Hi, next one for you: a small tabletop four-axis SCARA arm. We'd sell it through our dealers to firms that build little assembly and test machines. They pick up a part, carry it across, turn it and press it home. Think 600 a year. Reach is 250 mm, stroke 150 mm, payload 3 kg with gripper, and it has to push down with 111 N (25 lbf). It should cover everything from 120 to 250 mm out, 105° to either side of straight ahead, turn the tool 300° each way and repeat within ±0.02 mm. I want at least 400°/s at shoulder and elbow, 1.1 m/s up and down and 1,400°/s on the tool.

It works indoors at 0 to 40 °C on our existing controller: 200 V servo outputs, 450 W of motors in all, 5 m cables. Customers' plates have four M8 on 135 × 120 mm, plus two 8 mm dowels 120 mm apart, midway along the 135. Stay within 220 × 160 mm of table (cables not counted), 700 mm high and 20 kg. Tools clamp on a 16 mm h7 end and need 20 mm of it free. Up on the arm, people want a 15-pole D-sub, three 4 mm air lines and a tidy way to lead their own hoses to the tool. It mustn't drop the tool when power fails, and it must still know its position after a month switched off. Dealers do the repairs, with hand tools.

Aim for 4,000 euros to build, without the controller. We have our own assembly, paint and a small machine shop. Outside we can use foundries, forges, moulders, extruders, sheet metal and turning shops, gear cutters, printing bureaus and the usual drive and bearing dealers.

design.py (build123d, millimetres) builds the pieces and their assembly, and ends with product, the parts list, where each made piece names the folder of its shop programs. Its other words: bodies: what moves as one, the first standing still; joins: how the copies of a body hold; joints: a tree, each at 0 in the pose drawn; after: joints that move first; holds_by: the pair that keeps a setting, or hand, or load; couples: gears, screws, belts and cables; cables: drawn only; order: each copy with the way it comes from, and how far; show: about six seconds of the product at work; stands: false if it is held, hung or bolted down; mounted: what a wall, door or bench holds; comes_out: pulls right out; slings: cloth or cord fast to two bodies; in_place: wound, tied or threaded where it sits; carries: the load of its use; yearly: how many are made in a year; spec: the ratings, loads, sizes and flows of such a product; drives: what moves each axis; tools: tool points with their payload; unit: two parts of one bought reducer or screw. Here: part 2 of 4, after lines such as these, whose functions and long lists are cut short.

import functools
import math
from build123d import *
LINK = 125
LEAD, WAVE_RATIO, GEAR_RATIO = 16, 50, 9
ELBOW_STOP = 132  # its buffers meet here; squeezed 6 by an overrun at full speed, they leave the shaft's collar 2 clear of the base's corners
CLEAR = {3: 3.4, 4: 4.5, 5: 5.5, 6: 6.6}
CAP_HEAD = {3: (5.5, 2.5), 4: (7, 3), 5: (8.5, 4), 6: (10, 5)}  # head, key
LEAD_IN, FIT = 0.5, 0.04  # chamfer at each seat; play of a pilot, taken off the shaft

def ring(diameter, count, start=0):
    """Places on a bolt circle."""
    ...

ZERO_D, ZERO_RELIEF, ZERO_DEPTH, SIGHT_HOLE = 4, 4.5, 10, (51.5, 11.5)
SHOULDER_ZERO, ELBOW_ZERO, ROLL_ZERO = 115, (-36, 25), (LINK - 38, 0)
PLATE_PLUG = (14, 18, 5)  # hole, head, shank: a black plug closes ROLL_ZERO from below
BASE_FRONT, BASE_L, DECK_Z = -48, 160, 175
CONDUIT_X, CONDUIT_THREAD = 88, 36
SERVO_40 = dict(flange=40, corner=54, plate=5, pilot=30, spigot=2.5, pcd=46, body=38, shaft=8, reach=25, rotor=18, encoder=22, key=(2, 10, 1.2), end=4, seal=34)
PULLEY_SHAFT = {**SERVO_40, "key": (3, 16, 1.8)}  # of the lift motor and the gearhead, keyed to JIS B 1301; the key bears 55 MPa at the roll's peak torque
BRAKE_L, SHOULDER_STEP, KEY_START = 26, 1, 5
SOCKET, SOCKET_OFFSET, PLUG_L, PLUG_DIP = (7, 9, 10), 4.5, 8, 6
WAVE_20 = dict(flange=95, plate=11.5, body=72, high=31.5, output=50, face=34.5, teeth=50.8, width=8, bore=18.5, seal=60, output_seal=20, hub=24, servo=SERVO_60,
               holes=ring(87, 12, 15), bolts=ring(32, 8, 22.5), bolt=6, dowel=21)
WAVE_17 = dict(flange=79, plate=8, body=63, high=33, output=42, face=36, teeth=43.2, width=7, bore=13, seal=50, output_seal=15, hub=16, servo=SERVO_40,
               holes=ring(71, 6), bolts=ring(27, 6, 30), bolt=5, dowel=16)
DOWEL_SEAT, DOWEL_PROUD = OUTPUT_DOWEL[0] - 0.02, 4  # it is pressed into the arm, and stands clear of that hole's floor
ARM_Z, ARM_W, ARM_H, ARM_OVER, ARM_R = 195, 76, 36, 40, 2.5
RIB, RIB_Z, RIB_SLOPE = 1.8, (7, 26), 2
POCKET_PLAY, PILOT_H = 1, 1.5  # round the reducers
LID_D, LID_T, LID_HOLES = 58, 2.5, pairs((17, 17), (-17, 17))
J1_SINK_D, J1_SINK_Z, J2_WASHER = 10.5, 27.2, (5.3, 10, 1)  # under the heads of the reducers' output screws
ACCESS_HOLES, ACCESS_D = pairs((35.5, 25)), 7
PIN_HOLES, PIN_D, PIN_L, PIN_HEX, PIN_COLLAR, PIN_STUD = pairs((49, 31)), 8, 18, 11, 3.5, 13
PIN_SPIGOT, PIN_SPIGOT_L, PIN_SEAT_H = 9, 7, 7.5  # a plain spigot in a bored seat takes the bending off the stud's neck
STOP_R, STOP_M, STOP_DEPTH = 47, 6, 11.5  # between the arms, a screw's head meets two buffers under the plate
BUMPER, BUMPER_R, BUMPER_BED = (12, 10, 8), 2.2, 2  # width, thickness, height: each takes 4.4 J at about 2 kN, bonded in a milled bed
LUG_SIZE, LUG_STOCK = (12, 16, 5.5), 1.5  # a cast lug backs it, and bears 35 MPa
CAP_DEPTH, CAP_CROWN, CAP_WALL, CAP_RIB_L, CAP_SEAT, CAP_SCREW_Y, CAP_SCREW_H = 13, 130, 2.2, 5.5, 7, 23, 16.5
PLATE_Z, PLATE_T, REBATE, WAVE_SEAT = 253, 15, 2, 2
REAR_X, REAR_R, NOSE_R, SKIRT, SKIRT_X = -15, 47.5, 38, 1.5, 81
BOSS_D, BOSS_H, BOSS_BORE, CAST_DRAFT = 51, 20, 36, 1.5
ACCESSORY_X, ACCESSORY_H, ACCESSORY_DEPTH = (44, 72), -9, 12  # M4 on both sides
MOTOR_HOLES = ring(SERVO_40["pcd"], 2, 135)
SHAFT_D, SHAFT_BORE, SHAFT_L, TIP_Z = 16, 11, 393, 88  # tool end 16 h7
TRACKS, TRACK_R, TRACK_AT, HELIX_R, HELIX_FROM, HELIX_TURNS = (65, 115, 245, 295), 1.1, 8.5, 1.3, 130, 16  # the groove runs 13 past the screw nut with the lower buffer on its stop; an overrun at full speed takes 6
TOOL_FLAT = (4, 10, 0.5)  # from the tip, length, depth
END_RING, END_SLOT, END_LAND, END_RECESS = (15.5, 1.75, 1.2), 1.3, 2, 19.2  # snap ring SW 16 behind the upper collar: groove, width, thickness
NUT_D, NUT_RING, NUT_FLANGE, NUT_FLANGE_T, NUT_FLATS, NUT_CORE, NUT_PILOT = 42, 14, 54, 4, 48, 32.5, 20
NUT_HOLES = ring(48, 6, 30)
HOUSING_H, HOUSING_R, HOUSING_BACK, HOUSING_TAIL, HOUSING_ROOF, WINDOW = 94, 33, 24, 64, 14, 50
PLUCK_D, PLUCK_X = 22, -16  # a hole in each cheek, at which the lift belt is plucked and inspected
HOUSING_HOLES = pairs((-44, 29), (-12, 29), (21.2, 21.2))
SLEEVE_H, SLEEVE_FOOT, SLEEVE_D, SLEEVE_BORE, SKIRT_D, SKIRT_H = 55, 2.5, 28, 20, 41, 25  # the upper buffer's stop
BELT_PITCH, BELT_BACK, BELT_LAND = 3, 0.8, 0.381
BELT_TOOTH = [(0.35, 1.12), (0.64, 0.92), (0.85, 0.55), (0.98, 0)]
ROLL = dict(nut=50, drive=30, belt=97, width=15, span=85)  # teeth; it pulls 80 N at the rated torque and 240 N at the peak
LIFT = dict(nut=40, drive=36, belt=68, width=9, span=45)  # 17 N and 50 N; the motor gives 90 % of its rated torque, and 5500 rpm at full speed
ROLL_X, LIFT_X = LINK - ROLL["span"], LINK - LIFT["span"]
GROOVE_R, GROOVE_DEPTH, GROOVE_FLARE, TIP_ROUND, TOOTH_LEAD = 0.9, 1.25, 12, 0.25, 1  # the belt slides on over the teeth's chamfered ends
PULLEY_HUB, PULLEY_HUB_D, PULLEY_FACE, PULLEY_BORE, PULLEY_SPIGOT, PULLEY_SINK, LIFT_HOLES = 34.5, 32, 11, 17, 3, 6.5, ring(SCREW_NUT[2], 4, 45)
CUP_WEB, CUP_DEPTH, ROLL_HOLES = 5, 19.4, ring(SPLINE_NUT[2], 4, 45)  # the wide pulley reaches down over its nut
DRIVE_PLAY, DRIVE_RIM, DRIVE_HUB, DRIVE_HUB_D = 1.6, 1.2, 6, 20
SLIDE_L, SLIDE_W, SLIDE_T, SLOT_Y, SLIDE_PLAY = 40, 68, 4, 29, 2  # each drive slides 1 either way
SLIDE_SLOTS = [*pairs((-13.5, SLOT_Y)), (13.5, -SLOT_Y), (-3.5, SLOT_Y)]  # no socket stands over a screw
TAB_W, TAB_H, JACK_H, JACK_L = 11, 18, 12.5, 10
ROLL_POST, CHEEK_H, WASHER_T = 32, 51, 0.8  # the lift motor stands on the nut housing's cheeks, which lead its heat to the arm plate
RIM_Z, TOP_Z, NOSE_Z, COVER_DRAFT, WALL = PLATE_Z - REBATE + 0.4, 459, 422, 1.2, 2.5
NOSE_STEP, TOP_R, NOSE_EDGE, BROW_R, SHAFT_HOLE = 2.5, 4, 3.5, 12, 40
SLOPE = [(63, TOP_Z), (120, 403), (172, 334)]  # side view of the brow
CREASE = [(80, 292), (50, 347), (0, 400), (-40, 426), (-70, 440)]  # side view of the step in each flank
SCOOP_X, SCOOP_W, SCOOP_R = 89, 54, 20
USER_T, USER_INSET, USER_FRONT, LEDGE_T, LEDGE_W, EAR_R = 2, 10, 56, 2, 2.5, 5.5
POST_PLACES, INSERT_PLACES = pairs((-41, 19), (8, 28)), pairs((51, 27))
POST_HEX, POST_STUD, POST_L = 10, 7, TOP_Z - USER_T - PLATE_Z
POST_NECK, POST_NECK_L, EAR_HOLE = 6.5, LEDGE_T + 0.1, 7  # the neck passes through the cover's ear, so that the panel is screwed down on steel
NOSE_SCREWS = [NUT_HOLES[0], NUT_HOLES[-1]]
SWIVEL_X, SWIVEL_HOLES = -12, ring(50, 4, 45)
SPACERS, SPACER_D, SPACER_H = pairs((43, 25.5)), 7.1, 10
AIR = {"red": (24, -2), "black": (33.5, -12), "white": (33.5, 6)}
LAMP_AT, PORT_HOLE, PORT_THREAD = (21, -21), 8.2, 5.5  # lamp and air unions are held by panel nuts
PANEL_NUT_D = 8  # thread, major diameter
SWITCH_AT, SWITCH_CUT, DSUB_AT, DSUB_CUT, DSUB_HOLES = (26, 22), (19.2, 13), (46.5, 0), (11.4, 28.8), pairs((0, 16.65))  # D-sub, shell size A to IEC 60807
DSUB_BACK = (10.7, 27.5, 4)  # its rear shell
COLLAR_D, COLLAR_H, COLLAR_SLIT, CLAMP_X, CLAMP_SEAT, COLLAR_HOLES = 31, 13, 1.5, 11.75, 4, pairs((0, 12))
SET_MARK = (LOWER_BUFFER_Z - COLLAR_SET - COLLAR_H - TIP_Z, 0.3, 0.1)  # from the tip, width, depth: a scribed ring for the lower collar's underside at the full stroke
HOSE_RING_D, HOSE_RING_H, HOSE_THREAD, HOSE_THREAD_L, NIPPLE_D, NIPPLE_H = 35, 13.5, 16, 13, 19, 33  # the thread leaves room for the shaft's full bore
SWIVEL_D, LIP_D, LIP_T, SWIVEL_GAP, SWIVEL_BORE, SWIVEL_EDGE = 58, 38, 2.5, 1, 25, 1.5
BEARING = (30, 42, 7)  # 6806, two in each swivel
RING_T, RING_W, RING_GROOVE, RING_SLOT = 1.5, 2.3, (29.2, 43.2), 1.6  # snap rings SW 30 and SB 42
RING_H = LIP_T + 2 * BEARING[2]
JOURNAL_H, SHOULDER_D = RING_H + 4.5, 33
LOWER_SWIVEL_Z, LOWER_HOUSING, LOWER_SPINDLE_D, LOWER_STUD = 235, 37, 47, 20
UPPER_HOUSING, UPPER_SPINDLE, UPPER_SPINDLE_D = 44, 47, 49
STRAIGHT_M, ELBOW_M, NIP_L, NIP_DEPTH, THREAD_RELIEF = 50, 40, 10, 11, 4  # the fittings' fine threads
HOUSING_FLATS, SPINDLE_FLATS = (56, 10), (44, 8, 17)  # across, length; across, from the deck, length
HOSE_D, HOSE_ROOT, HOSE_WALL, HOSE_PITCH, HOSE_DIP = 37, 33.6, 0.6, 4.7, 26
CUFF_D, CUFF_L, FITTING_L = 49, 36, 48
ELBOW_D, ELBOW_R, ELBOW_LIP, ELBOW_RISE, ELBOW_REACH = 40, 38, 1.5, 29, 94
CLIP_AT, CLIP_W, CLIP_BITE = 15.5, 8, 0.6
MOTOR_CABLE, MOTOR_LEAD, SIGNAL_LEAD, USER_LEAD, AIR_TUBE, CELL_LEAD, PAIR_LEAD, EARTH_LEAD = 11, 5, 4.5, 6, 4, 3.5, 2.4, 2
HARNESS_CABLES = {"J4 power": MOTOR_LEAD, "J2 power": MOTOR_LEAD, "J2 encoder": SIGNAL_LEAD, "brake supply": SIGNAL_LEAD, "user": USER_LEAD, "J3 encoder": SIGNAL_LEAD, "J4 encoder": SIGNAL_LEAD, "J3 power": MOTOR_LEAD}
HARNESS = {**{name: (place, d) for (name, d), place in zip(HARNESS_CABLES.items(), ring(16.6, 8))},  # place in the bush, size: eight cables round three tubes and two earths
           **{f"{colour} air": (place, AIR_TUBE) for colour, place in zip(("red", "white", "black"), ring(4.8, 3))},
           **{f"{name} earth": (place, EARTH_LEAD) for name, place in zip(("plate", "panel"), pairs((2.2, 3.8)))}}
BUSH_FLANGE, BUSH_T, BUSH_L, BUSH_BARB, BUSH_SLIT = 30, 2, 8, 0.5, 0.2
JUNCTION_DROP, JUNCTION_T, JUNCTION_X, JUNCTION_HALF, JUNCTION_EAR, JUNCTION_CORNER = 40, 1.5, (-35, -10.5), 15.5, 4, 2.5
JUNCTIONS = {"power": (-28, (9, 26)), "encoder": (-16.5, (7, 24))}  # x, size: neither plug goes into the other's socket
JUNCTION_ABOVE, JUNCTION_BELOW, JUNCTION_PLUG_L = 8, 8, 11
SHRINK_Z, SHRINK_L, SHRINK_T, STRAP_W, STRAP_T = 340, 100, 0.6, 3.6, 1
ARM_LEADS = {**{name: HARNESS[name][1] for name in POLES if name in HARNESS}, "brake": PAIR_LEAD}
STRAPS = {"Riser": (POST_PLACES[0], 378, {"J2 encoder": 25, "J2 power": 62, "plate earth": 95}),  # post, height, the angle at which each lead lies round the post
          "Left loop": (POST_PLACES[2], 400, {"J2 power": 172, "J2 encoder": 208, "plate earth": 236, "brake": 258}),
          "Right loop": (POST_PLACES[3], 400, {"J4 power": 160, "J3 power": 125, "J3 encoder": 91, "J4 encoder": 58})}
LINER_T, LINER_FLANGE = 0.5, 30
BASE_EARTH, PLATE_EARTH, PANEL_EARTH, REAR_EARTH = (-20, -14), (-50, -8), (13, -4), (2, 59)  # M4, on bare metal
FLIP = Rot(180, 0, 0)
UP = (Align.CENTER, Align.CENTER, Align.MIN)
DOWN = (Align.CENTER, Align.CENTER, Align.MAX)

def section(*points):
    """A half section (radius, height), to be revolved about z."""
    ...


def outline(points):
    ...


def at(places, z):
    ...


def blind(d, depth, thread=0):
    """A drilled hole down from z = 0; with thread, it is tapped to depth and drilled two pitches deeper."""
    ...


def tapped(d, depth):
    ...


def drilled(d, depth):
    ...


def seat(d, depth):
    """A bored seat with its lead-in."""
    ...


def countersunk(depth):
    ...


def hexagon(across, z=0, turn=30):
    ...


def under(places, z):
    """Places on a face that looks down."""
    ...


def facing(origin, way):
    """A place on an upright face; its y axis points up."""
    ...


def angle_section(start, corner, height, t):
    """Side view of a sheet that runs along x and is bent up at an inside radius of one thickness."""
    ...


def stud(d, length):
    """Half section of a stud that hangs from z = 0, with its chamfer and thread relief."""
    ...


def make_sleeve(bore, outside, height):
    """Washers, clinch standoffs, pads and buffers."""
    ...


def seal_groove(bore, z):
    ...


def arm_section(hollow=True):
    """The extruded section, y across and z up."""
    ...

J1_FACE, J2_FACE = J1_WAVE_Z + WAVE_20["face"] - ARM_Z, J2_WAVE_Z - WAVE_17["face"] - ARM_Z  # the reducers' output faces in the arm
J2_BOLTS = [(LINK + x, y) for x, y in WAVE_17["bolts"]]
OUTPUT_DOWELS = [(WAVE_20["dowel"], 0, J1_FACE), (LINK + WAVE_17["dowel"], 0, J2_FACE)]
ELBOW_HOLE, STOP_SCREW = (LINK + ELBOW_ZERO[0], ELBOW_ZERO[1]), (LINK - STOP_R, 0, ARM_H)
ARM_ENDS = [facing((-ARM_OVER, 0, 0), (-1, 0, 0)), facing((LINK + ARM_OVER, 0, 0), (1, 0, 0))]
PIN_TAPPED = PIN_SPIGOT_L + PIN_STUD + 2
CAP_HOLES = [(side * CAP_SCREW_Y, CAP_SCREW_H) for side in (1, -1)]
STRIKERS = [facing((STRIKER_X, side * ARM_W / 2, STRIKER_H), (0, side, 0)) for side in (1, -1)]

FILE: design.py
def make_inner_arm():
    with BuildPart() as arm:
        extrude(Plane.YZ.offset(-ARM_OVER) * arm_section(), amount=LINK + 2 * ARM_OVER, dir=(1, 0, 0))
        with Locations(FLIP):  # the shoulder's reducer reaches up into the arm
            drilled(WAVE_20["body"] + POCKET_PLAY, J1_FACE - PILOT_H)
        with Locations(Pos(0, 0, J1_FACE - PILOT_H) * FLIP):
            seat(WAVE_20["output"], PILOT_H)
        with Locations((LINK, 0, ARM_H)):  # the elbow's reaches down
            drilled(WAVE_17["body"] + POCKET_PLAY, ARM_H - J2_FACE - PILOT_H)
        with Locations((LINK, 0, J2_FACE + PILOT_H)):
            seat(WAVE_17["output"], PILOT_H)
        with Locations(*at(J2_BOLTS, J2_FACE)):
            drilled(CLEAR[5], J2_FACE)
        revolve(Pos(LINK, 0) * seal_groove(WAVE_17["output_seal"], J2_FACE), Axis((LINK, 0, 0), (0, 0, 1)), mode=Mode.SUBTRACT)
        with Locations(*[(x, y, ARM_H) for x, y, _ in OUTPUT_DOWELS]):
            drilled(DOWEL_SEAT, ARM_H)
        with Locations(STOP_SCREW):
            tapped(STOP_M, STOP_DEPTH)
        with Locations(Pos(*SIGHT_HOLE, ARM_H), *under([ELBOW_HOLE], 0)):  # each zeroing hole is reamed in the half that faces its mate
            drilled(ZERO_D, ARM_H)
            add(blind(ZERO_RELIEF, ARM_H / 2), mode=Mode.SUBTRACT)
        with Locations((0, 0, ARM_H)):
            drilled(LID_D + 0.4, LID_T)
            with Locations(*WAVE_20["bolts"]):
                drilled(J1_SINK_D, ARM_H - J1_SINK_Z)
                drilled(CLEAR[6], ARM_H - J1_FACE)
            with Locations(*ACCESS_HOLES):
                drilled(ACCESS_D, ARM_H)
        with Locations(*at(LID_HOLES, ARM_H - LID_T)):
            tapped(3, 6.5)
        with Locations(*under(PIN_HOLES, 0)):
            seat(PIN_SPIGOT, PIN_SEAT_H)
            tapped(PIN_D, PIN_TAPPED)
        with Locations(*STRIKERS):
            tapped(5, 7.5)
        with Locations(*[end * Pos(x, y, 0) for end in ARM_ENDS for x, y in CAP_HOLES]):
            tapped(3, 6.5)
    return arm.part


def cap_body(wall):
    """The end cap's outside, or with wall the room in it; z points away from the arm."""
    with BuildPart() as body:
        with BuildSketch():
            with Locations((0, ARM_H / 2)):
                RectangleRounded(ARM_W - 2 * wall, ARM_H - 2 * wall, ARM_R - 0.6 * wall)
        extrude(amount=CAP_DEPTH + 1, taper=1.5)
        with Locations((0, ARM_H / 2, CAP_DEPTH - CAP_CROWN)):
            Cylinder(CAP_CROWN - wall, 2 * ARM_H, rotation=(90, 0, 0), mode=Mode.INTERSECT)
        fillet(body.faces().sort_by(Axis.Z)[-1].edges(), 1.8 - wall / 2)
    return body.part


def cap_outside():
    half, low, high = ARM_W / 2, *RIB_Z
    with BuildPart() as cap:
        add(cap_body(0))
        for side in (1, -1):  # the arm's ribs run out in the cap
            ends = [Plane.YZ.offset(side * y) * rib for y, rib in (
                (half - 1, outline([(low - 1, 0), (high + 1, 0), (high + 0.7, CAP_RIB_L - 1), (high - 1, CAP_RIB_L + 0.7), (low + 1, CAP_RIB_L + 0.7), (low - 0.7, CAP_RIB_L - 1)])),
                (half + RIB, outline([(low + RIB_SLOPE, 0), (high - RIB_SLOPE, 0), (high - RIB_SLOPE - 0.3, CAP_RIB_L - 3), (high - RIB_SLOPE - 1, CAP_RIB_L - 2), (low + RIB_SLOPE + 1, CAP_RIB_L - 2), (low + RIB_SLOPE + 0.3, CAP_RIB_L - 3)])))]
            loft(ends, ruled=True)
    return cap.part


def cap_room():
    with BuildPart() as room:
        add(cap_body(CAP_WALL))
        with Locations(*CAP_HOLES):  # screw bosses
            Cone(3.4, 3.6, CAP_SEAT, align=UP, mode=Mode.SUBTRACT)
        with Locations(*at(CAP_HOLES, CAP_SEAT - CAP_WALL)):
            Cone(5, 5.2, CAP_DEPTH, align=UP, mode=Mode.SUBTRACT)
    return room.part


def cap_holes():
    with BuildPart() as pins:
        with Locations(*CAP_HOLES):
            Cone(CLEAR[3] / 2, CLEAR[3] / 2 + 0.1, CAP_SEAT, align=UP)
        with Locations(*at(CAP_HOLES, CAP_SEAT)):
            Cone(3.1, 3.3, CAP_DEPTH - CAP_SEAT, align=UP)
    return pins.part


def make_end_cap():
    with BuildPart() as cap:
        add(cap_outside())
        add(cap_room(), mode=Mode.SUBTRACT)
        add(cap_holes(), mode=Mode.SUBTRACT)
    return cap.part


def make_access_cap():
    with BuildPart() as cap:
        Cylinder(LID_D / 2, LID_T, align=UP)
        with Locations(*at(LID_HOLES, LID_T)):
            countersunk(LID_T)
    return cap.part


PIN_SHANK = [(PIN_D / 2, PIN_COLLAR), (PIN_D / 2, PIN_L - LEAD_IN), (PIN_D / 2 - LEAD_IN, PIN_L), (0, PIN_L)]
PIN_ROOT = [*[(r, z - PIN_SPIGOT_L) for r, z in stud(PIN_D, PIN_STUD)], (PIN_D / 2, -PIN_SPIGOT_L), ((PIN_SPIGOT - FIT) / 2, LEAD_IN - PIN_SPIGOT_L), ((PIN_SPIGOT - FIT) / 2, 0)]


def make_stop_pin():
    with BuildPart() as pin:
        revolve(section(*PIN_ROOT, *PIN_SHANK), Axis.Z)
        extrude(hexagon(PIN_HEX, turn=0), amount=PIN_COLLAR)
    return pin.part


# ---- Outer arm
def egg(grow):
    """The outer arm's plan, grown by so much all round."""
    rear, nose = REAR_R + grow, NOSE_R + grow
    lean = math.asin((rear - nose) / (LINK - REAR_X))
    (ax, ay), (bx, by) = [(x + r * math.sin(lean), r * math.cos(lean)) for x, r in ((REAR_X, rear), (LINK, nose))]
    with BuildSketch() as plan:
        with BuildLine():
            Line((bx, by), (ax, ay))
            ThreePointArc((ax, ay), (REAR_X - rear, 0), (ax, -ay))
            Line((ax, -ay), (bx, -by))
            ThreePointArc((bx, -by), (LINK + nose, 0), (bx, by))
        make_face()
    return plan.sketch


def tower(grow, low, high, draft=COVER_DRAFT, datum=RIM_Z):
    """The plan, raised with draft; it has its size at the datum's height."""
    with BuildPart() as body:
        extrude(Pos(0, 0, low) * egg(grow - (low - datum) * math.tan(math.radians(draft))), amount=high - low, taper=draft)
    return body.part


def behind_stop(distance):
    """The two places that lie so far behind where the elbow's stop screw meets its buffers."""
    return [Rot(0, 0, side * (180 - ELBOW_STOP)) * Pos(STOP_R + 0.5, -side * (CAP_HEAD[STOP_M][0] / 2 + distance)) for side in (1, -1)]


BUMPER_BEDS = [Pos(0, 0, BUMPER_BED - PLATE_T) * place * FLIP for place in behind_stop(BUMPER[1] / 2)]


def make_elbow_buffer():
    with BuildPart() as bumper:
        with BuildSketch():
            RectangleRounded(*BUMPER[:2], BUMPER_R)
        extrude(amount=BUMPER[2])
    return bumper.part


def plate_casting(top):
    """The casting up to that height; the machined top face is z = 0."""
    lean = math.tan(math.radians(CAST_DRAFT))
    with BuildPart() as skirt:
        add(tower(SKIRT, -PLATE_T, top, -CAST_DRAFT, -REBATE))
        split(bisect_by=Plane((SKIRT_X, 0, 0), z_dir=(-1, 0, lean)))
    with BuildPart() as casting:
        add(tower(0, -PLATE_T, top, -CAST_DRAFT, -REBATE))
        add(skirt.part)
        with Locations((LINK, 0, -PLATE_T)):  # the boss guards the spline nut, and would meet the strikers if the elbow's stop broke
            Cone(BOSS_D / 2 - BOSS_H * lean, BOSS_D / 2, BOSS_H, align=DOWN)
        fillet(casting.edges().filter_by(GeomType.CIRCLE).filter_by(lambda e: abs(e.radius - BOSS_D / 2) < 0.01), 1.5)
        fillet(casting.faces().sort_by(Axis.Z)[0].edges(), 1)
        with BuildSketch(Plane.XY.offset(-PLATE_T)):  # the elbow's stop lugs
            with Locations(*behind_stop(BUMPER[1] - LUG_STOCK + LUG_SIZE[1] / 2)):
                RectangleRounded(*LUG_SIZE[:2], 1.5)
        extrude(amount=-LUG_SIZE[2], taper=CAST_DRAFT)
        underside = casting.faces().filter_by(Plane.XY).filter_by_position(Axis.Z, -PLATE_T - 0.1, 0.1 - PLATE_T).sort_by(SortBy.AREA)[-1]
        fillet([edge for wire in underside.inner_wires() if wire.center().X < SKIRT_X for edge in wire.edges()], 2)
    return casting.part


def flank(x):
    """Half width of the plate at the accessory holes."""
    lean = math.asin((REAR_R - NOSE_R) / (LINK - REAR_X))
    return (REAR_R + SKIRT - (x - REAR_X) * math.sin(lean)) / math.cos(lean) + (ACCESSORY_H + REBATE) * math.tan(math.radians(CAST_DRAFT))


def on_quill(places):
    return [(LINK + x, y) for x, y in places]


STANDOFF_HOLES = [(ROLL_X + x, y) for x, y in SLIDE_SLOTS]
CHEEK_HOLES = [(x - LIFT["span"], y) for x, y in SLIDE_SLOTS]
REBATE_GROW, HOUSING_SINK = -WALL - 0.4, 4


def make_arm_plate():
    with BuildPart() as plate:
        add(plate_casting(-REBATE))
        extrude(egg(REBATE_GROW), amount=-REBATE)  # the cover's rim stands round this step
        seat(SERVO_40["pilot"], PLATE_T)
        revolve(seal_groove(SERVO_40["seal"], 0), Axis.Z, mode=Mode.SUBTRACT)
        with Locations(Pos(0, 0, -PLATE_T) * FLIP):
            seat(WAVE_17["flange"], WAVE_SEAT)
        with Locations((LINK, 0)):
            seat(NUT_D, NUT_RING + 1)
            drilled(BOSS_BORE, PLATE_T + BOSS_H)
        with Locations(*WAVE_17["holes"]):
            drilled(CLEAR[4], PLATE_T)
        with Locations(ELBOW_ZERO, ROLL_ZERO):
            drilled(ZERO_D, PLATE_T)
        with Locations(*under([ROLL_ZERO], -PLATE_T)):
            drilled(PLATE_PLUG[0], PLATE_PLUG[2] + 1)
        with Locations(*BUMPER_BEDS):
            add(make_elbow_buffer(), mode=Mode.SUBTRACT)
        with Locations(*MOTOR_HOLES, *STANDOFF_HOLES, PLATE_EARTH):
            tapped(4, 9.5)
        with Locations(*POST_PLACES):
            tapped(5, POST_STUD + 1.5)
        with Locations(*on_quill(NUT_HOLES)):
            tapped(3, 7.5)
        with Locations(*under(on_quill(HOUSING_HOLES), -PLATE_T)):
            drilled(CLEAR[3], PLATE_T)
            drilled(6, HOUSING_SINK)
        with Locations(*[facing((x, side * flank(x), ACCESSORY_H), (0, side, 0)) for x in ACCESSORY_X for side in (1, -1)]):
            tapped(4, ACCESSORY_DEPTH)
    return plate.part


def hub_height(stage):
    """Of a drive pulley's set screws, above the belt's middle."""
    return (stage["width"] + DRIVE_PLAY + DRIVE_HUB) / 2 + DRIVE_RIM


def belt_z(stage, post):
    """A belt's middle; its drive pulley's hub stands against the shaft's shoulder."""
    return PLATE_Z + post + SLIDE_T - PULLEY_SHAFT["spigot"] - SHOULDER_STEP - DRIVE_HUB / 2 - hub_height(stage)


PLUCK_HOLES = [(PLUCK_X, side * HOUSING_R, belt_z(LIFT, CHEEK_H) - PLATE_Z) for side in (1, -1)]


def housing_plan(back):
    with BuildSketch() as plan:
        Circle(HOUSING_R)
        Rectangle(HOUSING_TAIL, 2 * HOUSING_R, align=(Align.MAX, Align.CENTER))
        if back < HOUSING_TAIL:
            split(bisect_by=Plane.YZ.offset(-back))
    return plan.sketch


def make_nut_housing():
    with BuildPart() as housing:
        extrude(housing_plan(HOUSING_BACK), amount=HOUSING_H)
        extrude(housing_plan(HOUSING_TAIL), amount=CHEEK_H)
        with Locations(FLIP):  # it is piloted on the spline nut's flange
            seat(NUT_FLANGE, HOUSING_H - HOUSING_ROOF)
        Box(HOUSING_TAIL, WINDOW, HOUSING_H - HOUSING_ROOF, align=(Align.MAX, Align.CENTER, Align.MIN), mode=Mode.SUBTRACT)  # both belts run between the cheeks
        with Locations(*[facing(place, (0, place[1], 0)) for place in PLUCK_HOLES]):
            drilled(PLUCK_D, HOUSING_R)
        with Locations(*at(CHEEK_HOLES, CHEEK_H)):
            tapped(4, 9.5)
        with Locations((0, 0, HOUSING_H)):
            seat(NUT_D, HOUSING_ROOF)
            with Locations(*NUT_HOLES):
                tapped(3, 9.5)
        with Locations(*under(HOUSING_HOLES, 0)):
            tapped(3, 10.5)
    return housing.part


SLEEVE_OUTSIDE = [(NUT_FLANGE / 2, 0), (NUT_FLANGE / 2, SLEEVE_FOOT), (SKIRT_D / 2, SLEEVE_FOOT), (SKIRT_D / 2, SKIRT_H - 2), (SKIRT_D / 2 - 2, SKIRT_H), (SLEEVE_D / 2, SKIRT_H),
                  (SLEEVE_D / 2, SLEEVE_H - LEAD_IN), (SLEEVE_D / 2 - LEAD_IN, SLEEVE_H)]
SLEEVE_INSIDE = [(SLEEVE_BORE / 2, SLEEVE_H), (SLEEVE_BORE / 2, SKIRT_H - 4), (NUT_CORE / 2 + 1, SKIRT_H - 4), (NUT_CORE / 2 + 1, LEAD_IN), (NUT_CORE / 2 + 1 + LEAD_IN, 0)]


def make_stop_sleeve():
    """Stands on the screw nut's flange, catches its grease and stops the upper buffer."""
    with BuildPart() as sleeve:
        revolve(section(*SLEEVE_OUTSIDE, *SLEEVE_INSIDE), Axis.Z)
        Box(NUT_FLATS, 2 * NUT_FLANGE, SLEEVE_H, align=UP, mode=Mode.INTERSECT)
        with Locations(*at(NUT_HOLES, SLEEVE_FOOT)):
            drilled(CLEAR[3], SLEEVE_FOOT)
    return sleeve.part


def make_nut_ring():
    """The flanged outer ring of a rotary nut's support bearing."""
    race, r = NUT_CORE / 2 + 0.05, (NUT_D - FIT) / 2
    with BuildPart() as outer:
        revolve(section((race, -NUT_RING), (r - LEAD_IN, -NUT_RING), (r, LEAD_IN - NUT_RING), (r, 0), ((NUT_FLANGE - FIT) / 2, 0), ((NUT_FLANGE - FIT) / 2, NUT_FLANGE_T), (race, NUT_FLANGE_T)), Axis.Z)
        Box(NUT_FLATS, NUT_FLANGE, 3 * NUT_RING, mode=Mode.INTERSECT)
        with Locations((0, 0, -10), (0, 0, 0)):
            Torus(NUT_CORE / 2, 1.65, mode=Mode.SUBTRACT)
        with Locations(*at(NUT_HOLES, NUT_FLANGE_T)):
            drilled(CLEAR[3], NUT_FLANGE_T)
    return outer.part


TRACK_PLACES = [ring(2 * TRACK_AT, 1, a)[0] for a in TRACKS]


def make_rotary_nut(nut, splined):
    """The turning nut with its bearing's two rows of balls."""
    low, high, circle = nut
    with BuildPart() as inner:
        revolve(section((SHAFT_D / 2 + 0.05, low), ((NUT_CORE - FIT) / 2, low), ((NUT_CORE - FIT) / 2, high), (SHAFT_D / 2 + 0.05, high)), Axis.Z)
        with Locations((0, 0, -10), (0, 0, 0)):
            Torus(NUT_CORE / 2, 1.6)
        if splined:  # rows of balls in the shaft's tracks
            with Locations(*at(TRACK_PLACES, low + 4)):
                Cylinder(TRACK_R - 0.04, high - low - 8, align=UP)
        with Locations(Pos(0, 0, high) if splined else Pos(0, 0, low) * FLIP):
            if not splined:
                drilled(NUT_PILOT, PULLEY_SPIGOT + 0.2)
            with Locations(*ring(circle, 4, 45)):
                drilled(3, 7)
    return inner.part


def make_shaft():
    with BuildSketch(Plane.XZ) as groove:
        with Locations((TRACK_AT, 0)):
            Circle(HELIX_R)
    with BuildPart() as turn:
        sweep(groove.sketch, path=Edge.make_helix(LEAD, LEAD, TRACK_AT), is_frenet=True)
    with BuildPart() as shaft:
        revolve(section((SHAFT_BORE / 2, 0), (SHAFT_D / 2 - LEAD_IN, 0), (SHAFT_D / 2, LEAD_IN), (SHAFT_D / 2, SHAFT_L), (SHAFT_BORE / 2, SHAFT_L)), Axis.Z)
        for k in range(HELIX_TURNS):
            add(Pos(0, 0, HELIX_FROM + k * LEAD) * Rot(0, 0, TRACKS[2]) * turn.part, mode=Mode.SUBTRACT)
        with Locations(*TRACK_PLACES):
            Cylinder(TRACK_R, SHAFT_L, align=UP, mode=Mode.SUBTRACT)
        with Locations((0, 0, SHAFT_L - END_LAND - END_SLOT)):
            add(make_sleeve(END_RING[0], SHAFT_D + 1, END_SLOT), mode=Mode.SUBTRACT)
        with Locations((0, 0, SET_MARK[0] - SET_MARK[1])):
            add(make_sleeve(SHAFT_D - 2 * SET_MARK[2], SHAFT_D + 1, SET_MARK[1]), mode=Mode.SUBTRACT)
        with Locations((SHAFT_D / 2, 0, TOOL_FLAT[0])):
            Box(2 * TOOL_FLAT[2], SHAFT_D, TOOL_FLAT[1], align=UP, mode=Mode.SUBTRACT)
    return shaft.part


def pitch_radius(teeth):
    return teeth * BELT_PITCH / (2 * math.pi)


def tip_radius(teeth):
    return round(pitch_radius(teeth) - BELT_LAND, 2)


@functools.cache
def toothed(teeth):
    """The section of 3GT pulley bar: round grooves with flaring flanks and rounded tips."""
    tip, flare = tip_radius(teeth), math.radians(GROOVE_FLARE)
    centre = tip - GROOVE_DEPTH + GROOVE_R
    x, y = centre - GROOVE_R * math.sin(flare), GROOVE_R * math.cos(flare)
    with BuildSketch() as groove:
        with Locations((centre, 0)):
            Circle(GROOVE_R)
        Polygon((x, -y), (x + 2, -y - 2 * math.tan(flare)), (x + 2, y + 2 * math.tan(flare)), (x, y), align=None)
    with BuildSketch() as wheel:
        Circle(tip)
        with PolarLocations(0, teeth):
            add(groove.sketch, mode=Mode.SUBTRACT)
        fillet(vertices().filter_by(lambda corner: math.hypot(corner.X, corner.Y) > tip - 0.01), TIP_ROUND)
    return wheel.sketch


def tooth_lead(teeth, end):
    """The chamfer on a nut pulley's teeth, from its end face."""
    return [(tip_radius(teeth) - TOOTH_LEAD, end), (tip_radius(teeth) + 0.2, end - TOOTH_LEAD - 0.2)]

PULLEY_OUTSIDE = [((NUT_PILOT - FIT) / 2 - 0.3, -PULLEY_SPIGOT), ((NUT_PILOT - FIT) / 2, 0.3 - PULLEY_SPIGOT), ((NUT_PILOT - FIT) / 2, 0), (PULLEY_HUB_D / 2, 0), (PULLEY_HUB_D / 2, PULLEY_HUB)]


def make_lift_pulley():
    end = PULLEY_HUB + PULLEY_FACE
    with BuildPart() as pulley:
        revolve(section((0, -PULLEY_SPIGOT), *PULLEY_OUTSIDE, (0, PULLEY_HUB)), Axis.Z)
        extrude(Pos(0, 0, PULLEY_HUB) * toothed(LIFT["nut"]), amount=PULLEY_FACE)
        revolve(section(*tooth_lead(LIFT["nut"], end), (NUT_D, end)), Axis.Z, mode=Mode.SUBTRACT)
        with Locations((0, 0, end)):
            drilled(PULLEY_BORE, end + PULLEY_SPIGOT)
            with Locations(*LIFT_HOLES):
                drilled(CLEAR[3], end)
                drilled(6, PULLEY_SINK)
    return pulley.part


def make_roll_pulley():
    with BuildPart() as pulley:
        extrude(Pos(0, 0, -CUP_DEPTH) * toothed(ROLL["nut"]), amount=CUP_DEPTH + CUP_WEB)
        revolve(section(*tooth_lead(ROLL["nut"], CUP_WEB), (NUT_D, CUP_WEB)), Axis.Z, mode=Mode.SUBTRACT)
        with Locations(Pos(0, 0, -CUP_DEPTH) * FLIP):
            seat(NUT_CORE, CUP_DEPTH)
        with Locations((0, 0, CUP_WEB)):
            drilled(PULLEY_BORE, CUP_WEB)
            with Locations(*ROLL_HOLES):
                countersunk(CUP_WEB)
    return pulley.part


KEY_TOP = PULLEY_SHAFT["shaft"] / 2 + PULLEY_SHAFT["key"][0] - PULLEY_SHAFT["key"][2]
SET_SCREWS = [((1, 0, 0), KEY_TOP), ((0, 1, 0), PULLEY_SHAFT["shaft"] / 2)]  # one bears on the key


def make_drive_pulley(stage):
    """Flanged and keyed pulley, hub up; the belt's middle is z = 0."""
    face = stage["width"] + DRIVE_PLAY
    with BuildPart() as pulley:
        extrude(Rot(0, 0, 180 / stage["drive"] * (stage["belt"] % 2)) * toothed(stage["drive"]), amount=face / 2, both=True)
        with Locations((0, 0, (face + DRIVE_RIM) / 2), (0, 0, -(face + DRIVE_RIM) / 2)):
            Cylinder(tip_radius(stage["drive"]) + 1.5, DRIVE_RIM)
        with Locations((0, 0, hub_height(stage))):
            Cylinder(DRIVE_HUB_D / 2, DRIVE_HUB)
        Cylinder(PULLEY_SHAFT["shaft"] / 2, 4 * face, mode=Mode.SUBTRACT)
        Box(KEY_TOP + 0.2, PULLEY_SHAFT["key"][0], 4 * face, align=(Align.MIN, Align.CENTER, Align.CENTER), mode=Mode.SUBTRACT)
        with Locations(*[facing((0, 0, hub_height(stage)), way) for way, _ in SET_SCREWS]):
            Cylinder(2, DRIVE_HUB_D, align=UP, mode=Mode.SUBTRACT)
    return pulley.part


def make_belt(stage):
    """Round the nut's pulley at the origin and the drive's at x = -span."""
    big, small, teeth, span = pitch_radius(stage["nut"]), pitch_radius(stage["drive"]), stage["belt"], stage["span"]
    lean = math.asin((big - small) / span)
    front, run = big * (math.pi / 2 + lean), span * math.cos(lean)
    loop = 2 * (front + run + small * (math.pi / 2 - lean))

    def place(s, out):
        """The point s along the pitch line from the front, and so far outside it."""
        s = (s + loop / 2) % loop - loop / 2
        side, s = math.copysign(1, s), abs(s)
        if s < front:
            return (big + out) * math.cos(s / big), side * (big + out) * math.sin(s / big)
        if s < front + run:
            return -(big + out) * math.sin(lean) - (s - front) * math.cos(lean), side * ((big + out) * math.cos(lean) - (s - front) * math.sin(lean))
        turned = math.pi / 2 + lean + (s - front - run) / small
        return (small + out) * math.cos(turned) - span, side * (small + out) * math.sin(turned)

    tooth = [(-u, h) for u, h in BELT_TOOTH[::-1]] + BELT_TOOTH
    a, b, c, d = [place(s, BELT_BACK) for s in (front, front + run, -front - run, -front)]
    with BuildPart() as belt:
        with BuildSketch():
            with BuildLine():
                Line(a, b)
                ThreePointArc(b, (-span - small - BELT_BACK, 0), c)
                Line(c, d)
                ThreePointArc(d, (big + BELT_BACK, 0), a)
            make_face()
            Polygon(*[place(k * loop / teeth + u, -BELT_LAND - h) for k in range(teeth) for u, h in tooth], align=None, mode=Mode.SUBTRACT)
        extrude(amount=stage["width"] / 2, both=True)
    return belt.part


def make_tension_plate():
    with BuildPart() as plate:
        with BuildSketch():
            Rectangle(SLIDE_L, SLIDE_W)
            with Locations((SLIDE_L / 2, SLIDE_W / 2)):
                Rectangle(2.5 * SLIDE_T, TAB_W + SLIDE_T, align=Align.MAX, mode=Mode.SUBTRACT)
        extrude(amount=SLIDE_T)
        extrude(Pos(0, SLIDE_W / 2, 0) * angle_section(0, SLIDE_L / 2, TAB_H, SLIDE_T), amount=TAB_W, dir=(0, -1, 0))
        with BuildSketch():
            Circle(SERVO_40["pilot"] / 2 + 0.1)
            with Locations(*SLIDE_SLOTS):
                SlotCenterToCenter(SLIDE_PLAY, CLEAR[4])
            with Locations(*MOTOR_HOLES):
                Circle(2)
        extrude(amount=SLIDE_T, mode=Mode.SUBTRACT)
        with Locations(facing((SLIDE_L / 2, SLOT_Y, JACK_H), (1, 0, 0))):
            drilled(3, SLIDE_T)
    return plate.part


def make_panel_post():
    with BuildPart() as post:
        revolve(section(*stud(5, POST_STUD), (0, 0)), Axis.Z)
        extrude(hexagon(POST_HEX, turn=0), amount=POST_L - POST_NECK_L)
        Cylinder(POST_NECK / 2, POST_L, align=UP)
        with Locations((0, 0, POST_L)):
            tapped(3, 7)
    return post.part


@functools.cache
def cover_body(wall):
    """The cover's outside, or with wall the room in it; the rim is z = 0."""
    low, top = RIM_Z - bool(wall), TOP_Z - (USER_T + LEDGE_T) * bool(wall)
    brow = [(SLOPE[0][0] + 0.55 * wall, top), (SLOPE[1][0] - 0.75 * wall, SLOPE[1][1] - 0.7 * wall), (SLOPE[2][0] - 0.85 * wall, SLOPE[2][1] - 0.55 * wall)]
    crease = [(x - wall * across, z - wall * down) for (x, z), (across, down) in zip(CREASE, ((1, 0.5), (0.65, 0.5), (0.5, 0.65), (0.4, 0.7), (0, 0.8)))]
    with BuildPart() as main:
        add(tower(-wall, low, TOP_Z + 1))
        with BuildSketch(Plane.XZ):
            with BuildLine():
                Polyline(brow[2], (brow[2][0], low - 1), (crease[-1][0], low - 1), (crease[-1][0], top), brow[0])
                ThreePointArc(*brow)
            make_face()
            fillet(vertices().sort_by_distance((*brow[0], 0))[0], BROW_R - wall)
        extrude(amount=2 * REAR_R, both=True, mode=Mode.INTERSECT)
        edges = [edge for face in main.faces() if face.normal_at().Z > 0.3 for edge in face.edges()]
        fillet([edge for edge in edges if sum(edge.is_same(other) for other in edges) == 1], TOP_R - 0.9 * wall)
    with BuildPart() as nose:
        add(tower(-wall - NOSE_STEP, low + 1, NOSE_Z - wall))
        fillet(nose.faces().sort_by(Axis.Z)[-1].edges(), NOSE_EDGE - wall)
    with BuildPart() as skirt:
        add(tower(SKIRT - wall, low, TOP_Z))
        with BuildSketch(Plane.XZ):
            with BuildLine():
                Polyline(crease[-1], (crease[-1][0], low - 1), (SKIRT_X - wall, low - 1), crease[0])
                Spline(*crease)
            make_face()
        extrude(amount=2 * REAR_R, both=True, mode=Mode.INTERSECT)
        steps = [edge for face in skirt.faces() if face.normal_at().Z > 0.3 for edge in face.edges()]
        flanks = [edge for face in skirt.faces() if 0.01 < face.normal_at().Z < 0.03 and face.center().X < SKIRT_X - 10 for edge in face.edges()]
        fillet([edge for edge in steps if any(edge.is_same(other) for other in flanks)], 1.3)
    with BuildPart() as body:
        add(main.part)
        with BuildSketch(Plane.XY.offset(NOSE_Z - wall)):  # the nose's flat runs back into the brow
            with Locations((SCOOP_X - wall, 0)):
                RectangleRounded(LINK, SCOOP_W + 2 * wall, SCOOP_R + wall, align=(Align.MIN, Align.CENTER))
        extrude(amount=TOP_Z - NOSE_Z, taper=-5, mode=Mode.SUBTRACT)
        add(nose.part)
        add(skirt.part)
    with BuildPart() as lowered:
        add(Pos(0, 0, -RIM_Z) * body.part)
    return lowered.part


def user_plan(grow):
    with BuildSketch() as plan:
        add(egg(grow - USER_INSET))
        split(bisect_by=Plane.YZ.offset(USER_FRONT + grow), keep=Keep.BOTTOM)
        fillet(vertices().group_by(Axis.X)[-1], 4 + grow)
    return plan.sketch


def cover_openings():
    """The panel's recess and window, the shaft's hole and the screw holes."""
    ledge, nose = TOP_Z - USER_T - RIM_Z, NOSE_Z - RIM_Z
    with BuildPart() as openings:
        extrude(Pos(0, 0, ledge) * user_plan(0.3), amount=USER_T + 1)
        with BuildSketch(Plane.XY.offset(ledge)):
            add(user_plan(-LEDGE_W))
            with Locations(*POST_PLACES, *INSERT_PLACES):
                Circle(EAR_R, mode=Mode.SUBTRACT)
            with Locations(*[(x, y + math.copysign(EAR_R, y)) for x, y in POST_PLACES + INSERT_PLACES]):  # each ear reaches out to the ledge
                Rectangle(2 * EAR_R, 2 * EAR_R, mode=Mode.SUBTRACT)
            with Locations(*POST_PLACES):
                Circle(EAR_HOLE / 2)
        extrude(amount=-LEDGE_T)
        with Locations(*at(INSERT_PLACES, ledge)):
            Cylinder(2, 6.5, align=DOWN)
        with Locations((LINK, 0, nose)):
            Cylinder(SHAFT_HOLE / 2, WALL, align=DOWN)
            with Locations(*NOSE_SCREWS):
                Cylinder(CLEAR[3] / 2, WALL, align=DOWN)
    return openings.part


def cover_room():
    with BuildPart() as room:
        add(cover_body(WALL))
        with Locations(*at(INSERT_PLACES, TOP_Z - USER_T - LEDGE_T - RIM_Z)):  # bosses for the inserts
            Cone(3.8, 4, 6, align=DOWN, mode=Mode.SUBTRACT)
    return room.part


def make_cover():
    with BuildPart() as cover:
        add(cover_body(0))
        add(cover_room(), mode=Mode.SUBTRACT)
        add(cover_openings(), mode=Mode.SUBTRACT)
    return cover.part


USER_SCREWS = POST_PLACES + INSERT_PLACES
PORTS = [*AIR.values(), LAMP_AT]
SWIVEL_SCREWS = [(SWIVEL_X + x, y) for x, y in SWIVEL_HOLES]
JUNCTION_HOLES = SWIVEL_SCREWS[1:3]  # the two rear ones are standoffs
DSUB_SCREWS = [(DSUB_AT[0] + x, y) for x, y in DSUB_HOLES]
PANEL_CLINCHES = [(SPACER_D - 0.05, SPACERS), (4, [PANEL_EARTH])]


def user_blank():
    """The panel as the laser leaves it."""
    with BuildSketch() as blank:
        add(user_plan(0))
        with Locations((SWIVEL_X, 0)):
            Circle(SWIVEL_BORE / 2, mode=Mode.SUBTRACT)
        with Locations(*SWIVEL_SCREWS):
            Circle(CLEAR[3] / 2, mode=Mode.SUBTRACT)
        with Locations(*PORTS):
            Circle(PORT_HOLE / 2, mode=Mode.SUBTRACT)
        with Locations(SWITCH_AT):
            Rectangle(*SWITCH_CUT, mode=Mode.SUBTRACT)
        with Locations(DSUB_AT):
            RectangleRounded(*DSUB_CUT, 2, mode=Mode.SUBTRACT)
            SlotCenterToCenter(2 * DSUB_HOLES[0][1], CLEAR[3], rotation=90, mode=Mode.SUBTRACT)  # the screw locks stand in notches
    return blank.sketch


def make_user_panel():
    with BuildPart() as panel:
        extrude(user_blank(), amount=USER_T, dir=(0, 0, 1))
        with Locations(*at(USER_SCREWS, USER_T)):
            countersunk(USER_T)
        for d, places in PANEL_CLINCHES:
            with Locations(*at(places, USER_T)):
                drilled(d, USER_T)
    return panel.part


def make_air_fitting():
    with BuildPart() as fitting:
        revolve(section((2, -11), (3.4, -11), (3.4, -PORT_THREAD), (PANEL_NUT_D / 2, -PORT_THREAD), (PANEL_NUT_D / 2, 0), (4.7, 0), (4.7, 7), (2.6, 7), (2.6, 4.5), (3.1, 4.5), (3.1, 3), (1.25, 3), (1.25, -3), (2, -3)), Axis.Z)
        extrude(hexagon(10), amount=3)
        Cylinder(1.25, 3, align=UP, mode=Mode.SUBTRACT)
    return fitting.part


@functools.cache
def make_air_collar():
    with BuildPart() as collar:
        revolve(section((2, 3), (3.1, 3), (3.1, 4.5), (2.6, 4.5), (2.6, 8), (4.7, 8), (4.7, 9.5), (2, 9.5)), Axis.Z)
    return collar.part


def make_lamp_body():
    with BuildPart() as lamp:
        revolve(section((0, -12), (3.4, -12), (3.4, -PORT_THREAD), (PANEL_NUT_D / 2, -PORT_THREAD), (PANEL_NUT_D / 2, 0), (6, 0), (6, 4), (4.8, 4), (4.8, 3), (5.3, 3), (5.3, 2), (0, 2)), Axis.Z)
    return lamp.part


def make_lamp_lens():
    with BuildPart() as lens:
        with Locations((0, 0, 2)):
            Cylinder(5.3, 1, align=UP)
            Cylinder(4.8, 7.5, align=UP)
        fillet(lens.faces().sort_by(Axis.Z)[-1].edges(), 4.2)
    return lens.part


def make_switch_body():
    length, width = SWITCH_CUT[0] - 0.2, SWITCH_CUT[1] - 0.2
    with BuildPart() as switch:
        Box(21, 15, 6, align=UP)
        Box(length, width, 13, align=DOWN)
        with BuildSketch(Plane.XZ):  # spring latches under the panel
            Polygon((length / 2 + 0.6, -USER_T), (-length / 2 - 0.6, -USER_T), (-length / 2, -USER_T - 5), (length / 2, -USER_T - 5), align=None)
        extrude(amount=3, both=True)
        add(make_switch_button(), mode=Mode.SUBTRACT)
    return switch.part


def make_switch_button():
    with BuildPart() as button:
        with Locations((0, 0, 3)):
            Box(15.6, 10.6, 5, align=UP)
            Box(17, 12, 1, align=UP)  # its rim lies under the bezel
        chamfer(button.faces().sort_by(Axis.Z)[-1].edges(), 0.8)
    return button.part


def dsub_shell(grow):
    with BuildSketch() as shell:
        Polygon((-4 - grow, -12.4 - grow), (4 + grow, -11 - grow), (4 + grow, 11 + grow), (-4 - grow, 12.4 + grow), align=None)
        fillet(vertices(), 2.4 + grow)
    return shell.sketch


def make_dsub():
    with BuildPart() as dsub:
        with BuildSketch():
            RectangleRounded(12.5, 39.2, 1)
            with Locations(*DSUB_HOLES):
                Circle(1.6, mode=Mode.SUBTRACT)
        extrude(amount=1)
        extrude(dsub_shell(0), amount=7)
        with BuildSketch():
            RectangleRounded(*DSUB_BACK[:2], 2.5)
        extrude(amount=-DSUB_BACK[2])
        extrude(dsub_shell(-1), amount=-10)  # the solder cups
        with Locations(*[(-1.42, 2.74 * (k - 3.5), 7) for k in range(8)], *[(1.42, 2.74 * (k - 3), 7) for k in range(7)]):
            drilled(1.1, 4)
    return dsub.part


# ---- Collars and the user's fittings
def make_stop_collar():
    edge, bore, r = LEAD_IN, SHAFT_D / 2, COLLAR_D / 2
    with BuildPart() as collar:
        revolve(section((bore + edge, 0), (r - edge, 0), (r, edge), (r, COLLAR_H - edge), (r - edge, COLLAR_H), (bore, COLLAR_H), (bore, edge)), Axis.Z)
        with Locations((0, 0, COLLAR_H)):  # the upper collar bears on the shaft's snap ring here, and keeps it shut
            drilled(END_RECESS, END_LAND + END_SLOT)
        Box(r + 1, COLLAR_SLIT, COLLAR_H, align=(Align.MIN, Align.CENTER, Align.MIN), mode=Mode.SUBTRACT)
        with Locations(facing((CLAMP_X, CLAMP_SEAT, COLLAR_H / 2), (0, 1, 0))):
            Cylinder(3.75, r, align=UP, mode=Mode.SUBTRACT)
            drilled(CLEAR[4], CLAMP_SEAT)
            drilled(4, 2 * r)
        with Locations(*at(COLLAR_HOLES, COLLAR_H)):
            drilled(3, COLLAR_H)
    return collar.part


HOSE_RING_SINK = 3.3


def make_hose_ring():
    with BuildPart() as hub:
        Cylinder(HOSE_RING_D / 2, HOSE_RING_H, align=UP)
        chamfer(hub.edges().filter_by(GeomType.CIRCLE), LEAD_IN)
        with Locations((0, 0, HOSE_RING_H)):
            drilled(HOSE_THREAD, HOSE_RING_H)
            with Locations(*COLLAR_HOLES):
                drilled(CLEAR[3], HOSE_RING_H)
                drilled(6, HOSE_RING_SINK)
    return hub.part


def make_hose_nipple():
    """Leads the user's tubes into the hollow shaft."""
    r = NIPPLE_D / 2
    barbs = [p for k in range(4) for p in ((r - 0.4, 10 + 5 * k), (r, 10 + 5 * k))]
    with BuildPart() as nipple:
        revolve(section((SHAFT_BORE / 2, -HOSE_THREAD_L), (HOSE_THREAD / 2, -HOSE_THREAD_L), (HOSE_THREAD / 2, 0), (r, 0), (r, 8), *barbs, (r - 0.2, NIPPLE_H - 2), (r - 1.2, NIPPLE_H), (SHAFT_BORE / 2, NIPPLE_H)), Axis.Z)
    return nipple.part


# ---- Swivels
def housing_profile(length, threaded):
    """Outside from the lip, and inside back from the mouth."""
    r, bore, groove = SWIVEL_D / 2, BEARING[1] / 2, RING_GROOVE[1] / 2
    foot = [(r, length - SWIVEL_EDGE), (r - SWIVEL_EDGE, length)] if threaded else [(r, length - 3), (r - 1, length - 2), (r - 1, length)]
    relief = length - NIP_DEPTH - THREAD_RELIEF
    mouth = ([(STRAIGHT_M / 2, length), (STRAIGHT_M / 2, length - NIP_DEPTH), (STRAIGHT_M / 2 + 0.3, length - NIP_DEPTH), (STRAIGHT_M / 2 + 0.3, relief), (bore + LEAD_IN, relief), (bore, relief - LEAD_IN)] if threaded else
             [(bore + LEAD_IN, length), (bore + LEAD_IN, JOURNAL_H + 1), (bore, JOURNAL_H)])
    return ([(r - SWIVEL_EDGE, 0), (r, SWIVEL_EDGE), *foot],
            [*mouth, (bore, RING_H + RING_SLOT), (groove, RING_H + RING_SLOT), (groove, RING_H), (bore, RING_H), (bore, LIP_T), (LIP_D / 2, LIP_T), (LIP_D / 2, 0)])


def two_flats(across, low, length):
    with Locations((0, across / 2 + 5, low), (0, -across / 2 - 5, low)):
        Box(SWIVEL_D, 10, length, align=UP, mode=Mode.SUBTRACT)


def make_lower_housing():
    outside, inside = housing_profile(LOWER_HOUSING, True)
    with BuildPart() as housing:
        revolve(section(*outside, *inside), Axis.Z)
        two_flats(HOUSING_FLATS[0], LOWER_HOUSING - HOUSING_FLATS[1], HOUSING_FLATS[1])
    return housing.part


def make_upper_housing():
    outside, inside = housing_profile(UPPER_HOUSING, False)
    with BuildPart() as housing:
        revolve(section(*outside, *inside), Axis.Z)
        two_flats(HOUSING_FLATS[0], 0, HOUSING_FLATS[1])
        with Locations(*at(SWIVEL_HOLES, UPPER_HOUSING)):
            tapped(3, 7)
    return housing.part


def journal(d):
    """A spindle from its body's edge to its tip, with the snap ring's groove."""
    r, groove = BEARING[0] / 2, RING_GROOVE[0] / 2
    return [(d / 2, -SWIVEL_GAP - LEAD_IN), (d / 2 - LEAD_IN, -SWIVEL_GAP), (SHOULDER_D / 2, -SWIVEL_GAP), (SHOULDER_D / 2, LIP_T), (r, LIP_T), (r, RING_H), (groove, RING_H), (groove, RING_H + RING_SLOT),
            (r, RING_H + RING_SLOT), (r, JOURNAL_H - LEAD_IN), (r - LEAD_IN, JOURNAL_H), (SWIVEL_BORE / 2 + LEAD_IN, JOURNAL_H), (SWIVEL_BORE / 2, JOURNAL_H - LEAD_IN)]


LOWER_FOOT = DECK_Z - LOWER_SWIVEL_Z
LOWER_END = [(SWIVEL_BORE / 2, LOWER_FOOT - LOWER_STUD + 1), (SWIVEL_BORE / 2 + 1, LOWER_FOOT - LOWER_STUD), (CONDUIT_THREAD / 2 - 1, LOWER_FOOT - LOWER_STUD), (CONDUIT_THREAD / 2, LOWER_FOOT - LOWER_STUD + 1),
             (CONDUIT_THREAD / 2, LOWER_FOOT - 3.15), (CONDUIT_THREAD / 2 - 1.2, LOWER_FOOT - 3.15), (CONDUIT_THREAD / 2 - 1.2, LOWER_FOOT), (LOWER_SPINDLE_D / 2, LOWER_FOOT)]
UPPER_RELIEF = NIP_DEPTH - UPPER_SPINDLE
UPPER_END = [(SWIVEL_BORE / 2, UPPER_RELIEF + THREAD_RELIEF + 1), (SWIVEL_BORE / 2 + 1, UPPER_RELIEF + THREAD_RELIEF), (ELBOW_M / 2 + 0.3, UPPER_RELIEF + THREAD_RELIEF), (ELBOW_M / 2 + 0.3, UPPER_RELIEF), (ELBOW_M / 2, UPPER_RELIEF),
             (ELBOW_M / 2, -UPPER_SPINDLE), (UPPER_SPINDLE_D / 2 - LEAD_IN, -UPPER_SPINDLE), (UPPER_SPINDLE_D / 2, LEAD_IN - UPPER_SPINDLE)]


def make_lower_spindle():
    with BuildPart() as spindle:
        revolve(section(*LOWER_END, *journal(LOWER_SPINDLE_D)), Axis.Z)
        two_flats(SPINDLE_FLATS[0], LOWER_FOOT + SPINDLE_FLATS[1], SPINDLE_FLATS[2])
    return spindle.part


def make_upper_spindle():
    with BuildPart() as spindle:
        revolve(section(*UPPER_END, *journal(UPPER_SPINDLE_D)), Axis.Z)
    return spindle.part


def make_bearing_ring(outer):
    bore, outside, width = BEARING
    middle = (bore + outside) / 4
    with BuildPart() as race:
        with BuildSketch(Plane.XZ):
            with Locations((middle + 1.2 if outer else bore / 2, 0)):
                Rectangle((outside - bore) / 4 - 1.2, width, align=Align.MIN)
            chamfer(vertices(), 0.3)
            with Locations((middle, width / 2)):
                Circle(1.55, mode=Mode.SUBTRACT if outer else Mode.ADD)  # the row of balls goes with the inner ring
        revolve(axis=Axis.Z)
    return race.part


def make_snap_ring(bore, width=RING_W, thickness=RING_T):
    with BuildPart() as clip:
        with BuildSketch():
            Circle(bore / 2 + width)
            Circle(bore / 2, mode=Mode.SUBTRACT)
            Rectangle(bore, 4, align=(Align.MIN, Align.CENTER), mode=Mode.SUBTRACT)
        extrude(amount=thickness)
    return clip.part


def make_harness_liner():
    """Keeps the leads off the upper spindle, which turns round them and has no earth but its bearings."""
    r, floor = SWIVEL_BORE / 2, UPPER_RELIEF + THREAD_RELIEF
    with BuildPart() as liner:
        revolve(section((r - LINER_T, JOURNAL_H + 2), (r - LINER_T / 2, JOURNAL_H + 2), (r + LEAD_IN, JOURNAL_H), (r, JOURNAL_H - LEAD_IN), (r, floor),  # its barb snaps behind the spindle's tip
                        (LINER_FLANGE / 2, floor), (LINER_FLANGE / 2, floor - 1), (r, floor - 1), (r - LINER_T, floor - LINER_T)), Axis.Z)
    return liner.part


def make_harness_bush():
    """Grips each lead where the harness leaves a swivel's fixed end. It is slit, and goes round the leads once they are drawn in."""
    r = SWIVEL_BORE / 2
    with BuildPart() as bush:
        revolve(section((0, -BUSH_T), (BUSH_FLANGE / 2, -BUSH_T), (BUSH_FLANGE / 2, 0), (r, 0), (r, USER_T), (r + BUSH_BARB, USER_T), (r - BUSH_BARB / 2, BUSH_L), (0, BUSH_L)), Axis.Z)
        with BuildSketch():
            Circle(AIR_TUBE / 2)  # the three tubes share one opening
            for place, d in HARNESS.values():
                with Locations(place):
                    Circle(d / 2)
            with PolarLocations(HARNESS["user"][0][0], len(HARNESS_CABLES)):
                Rectangle(BUSH_FLANGE / 2, BUSH_SLIT, align=(Align.MAX, Align.CENTER))
            for (x, y), reach in zip((HARNESS["plate earth"][0], HARNESS["panel earth"][0]), (2, 1)):  # one slit runs through to the middle
                Rectangle(reach * math.hypot(x, y), BUSH_SLIT, rotation=math.degrees(math.atan2(y, x)), align=(Align.MIN, Align.CENTER))
        extrude(amount=BUSH_L, both=True, mode=Mode.SUBTRACT)
    return bush.part


# ---- The harness's junction under the user panel, and the ties of the arm's leads
def junction_blank():
    with BuildSketch() as blank:
        with Locations((JUNCTION_X[0], 0)):
            Rectangle(JUNCTION_X[1] - JUNCTION_X[0], 2 * JUNCTION_HALF, align=(Align.MIN, Align.CENTER))
        fillet(vertices(), JUNCTION_CORNER)
        with Locations((JUNCTION_HOLES[0][0], 0)):
            SlotCenterToCenter(2 * JUNCTION_HOLES[0][1], 2 * JUNCTION_EAR, rotation=90)
        with Locations(*JUNCTION_HOLES):
            Circle(CLEAR[3] / 2, mode=Mode.SUBTRACT)
        for x, (width, length) in JUNCTIONS.values():
            with Locations((x, 0)):
                Rectangle(width + 0.2, length + 0.2, mode=Mode.SUBTRACT)
    return blank.sketch


def make_junction_plate():
    with BuildPart() as plate:
        extrude(junction_blank(), amount=JUNCTION_T, dir=(0, 0, 1))
    return plate.part


def make_junction_plug(kind):
    """Its back clamps the leads' jackets; the socket's mouth is z = 0."""
    width, length = JUNCTIONS[kind][1]
    half = length / 2 - 1.5
    with BuildPart() as plug:
        Box(width, length, JUNCTION_PLUG_L, align=DOWN)
        chamfer(plug.faces().sort_by(Axis.Z)[0].edges(), 0.8)
        with BuildSketch():  # the keyed nose
            Rectangle(width - 2, 2 * half)
            chamfer(vertices().group_by(Axis.X)[-1], 1.5)
        extrude(amount=PLUG_DIP)
        with BuildSketch(Plane.YZ):  # latches
            Polygon((-half - 0.4, 2), (half + 0.4, 2), (half, 4), (-half, 4), align=None)
        extrude(amount=1, both=True)
    return plug.part


def make_junction_socket(kind):
    """The plate, whose underside is z = 0, lies between its collar and its latches."""
    width, length = JUNCTIONS[kind][1]
    with BuildPart() as socket_body:
        with Locations((0, 0, -JUNCTION_BELOW)):
            Box(width, length, JUNCTION_BELOW + JUNCTION_ABOVE, align=UP)
            add(make_junction_plug(kind), mode=Mode.SUBTRACT)
        with Locations((0, 0, JUNCTION_T)):
            Box(width + 2, length + 2, 1.5, align=UP)
        with BuildSketch(Plane.YZ):
            Polygon((length / 2 + 0.6, 0), (-length / 2 - 0.6, 0), (-length / 2, -1.8), (length / 2, -1.8), align=None)
        extrude(amount=2, both=True)
    return socket_body.part


def shrunk_plan():
    with BuildSketch() as plan:
        add(hexagon(POST_HEX, turn=0))
        offset(amount=SHRINK_T)
    return plan.sketch


def make_post_sleeve():
    """Heat-shrink sleeve, shrunk tight on the post."""
    with BuildPart() as sleeve:
        extrude(shrunk_plan() - hexagon(POST_HEX - FIT, turn=0), amount=SHRINK_L, dir=(0, 0, 1))
    return sleeve.part


def tied_place(strap, name):
    """Where a lead lies against its post, from the post's axis."""
    return ring(POST_HEX / math.cos(math.radians(30)) + 2 * SHRINK_T + ARM_LEADS[name], 1, STRAPS[strap][2][name])[0]


def make_lead_tie(strap):
    """A cable tie, drawn tight round the post and its leads, with its tail cut off."""
    with BuildSketch() as bundle:
        add(shrunk_plan())
        for name in STRAPS[strap][2]:
            with Locations(tied_place(strap, name)):
                Circle(ARM_LEADS[name] / 2)
        make_hull()
    with BuildPart() as tie:
        with BuildSketch():
            add(offset(bundle.sketch, STRAP_T, mode=Mode.PRIVATE))
            with Locations((math.copysign(POST_HEX / 2 + 3, STRAPS[strap][0][0]), 0)):  # its head
                Rectangle(4, 5)
            add(bundle.sketch, mode=Mode.SUBTRACT)
        extrude(amount=STRAP_W / 2, both=True)
    return tie.part


# ---- Conduit and its fittings
def cuff(length):
    """The socket of a conduit fitting; its mouth is z = 0."""
    r, bore = CUFF_D / 2, HOSE_D / 2
    with BuildPart() as socket_end:
        revolve(section((bore + 2, 0), (r - 1, 0), (r, -1), (r, -CUFF_L + 1), (r - 1.6, -CUFF_L), (r - 1.6, -length), (HOSE_ROOT / 2 - 1, -length), (HOSE_ROOT / 2 - 1, -HOSE_DIP), (bore, -HOSE_DIP), (bore, -4)), Axis.Z)
        add(make_clip(), mode=Mode.SUBTRACT)
        with Locations((0, 0, -CUFF_L + 1)):
            with PolarLocations(r + 0.5, 6, 30):
                Box(2, 10, 9, align=UP, mode=Mode.SUBTRACT)
        with Locations((r + 0.5, 0, -CLIP_AT - CLIP_W / 2), (-r - 0.5, 0, -CLIP_AT - CLIP_W / 2)):  # shallow windows at the clip's gap and at its back
            Box(4, 6, CLIP_W + 8, mode=Mode.SUBTRACT)
    return socket_end.part


@functools.cache
def make_clip():
    """The locking clip that holds the conduit in a socket."""
    with BuildPart() as clip:
        with BuildSketch(Plane.XY.offset(-CLIP_AT)):
            Circle(CUFF_D / 2 + 0.4)
            Circle(CUFF_D / 2 - 2, mode=Mode.SUBTRACT)
            Rectangle(CUFF_D, 12, align=(Align.MIN, Align.CENTER), mode=Mode.SUBTRACT)
        extrude(amount=-CLIP_W)
        with BuildSketch(Plane.XY.offset(1.75 * conduit_way().length / (conduit_ribs() + 0.5) - HOSE_DIP)):  # two tongues latch in the second groove
            Circle(CUFF_D / 2 - 1)
            Circle(HOSE_D / 2 - CLIP_BITE, mode=Mode.SUBTRACT)
            Rectangle(20, CUFF_D, mode=Mode.INTERSECT)
        extrude(amount=0.9, both=True)
    return clip.part


def make_straight_fitting():
    with BuildPart() as fitting:
        add(Pos(0, 0, FITTING_L) * cuff(FITTING_L))
        revolve(section((HOSE_ROOT / 2 - 1, 0), (HOSE_ROOT / 2 + 2, -NIP_L), (STRAIGHT_M / 2, -NIP_L), (STRAIGHT_M / 2, 0), (STRAIGHT_M / 2 + 1.5, 0), (STRAIGHT_M / 2 + 1.5, 1.5), (HOSE_ROOT / 2 - 1, 1.5)), Axis.Z)
        with BuildSketch(Plane.XY.offset(1.5)):
            RegularPolygon(CUFF_D / 2 - 1, 12, major_radius=False)
            Circle(HOSE_D / 2, mode=Mode.SUBTRACT)
        extrude(amount=7)
    return fitting.part


ELBOW_MOUTH = Pos(ELBOW_REACH, 0, ELBOW_RISE) * Rot(0, 90, 0)
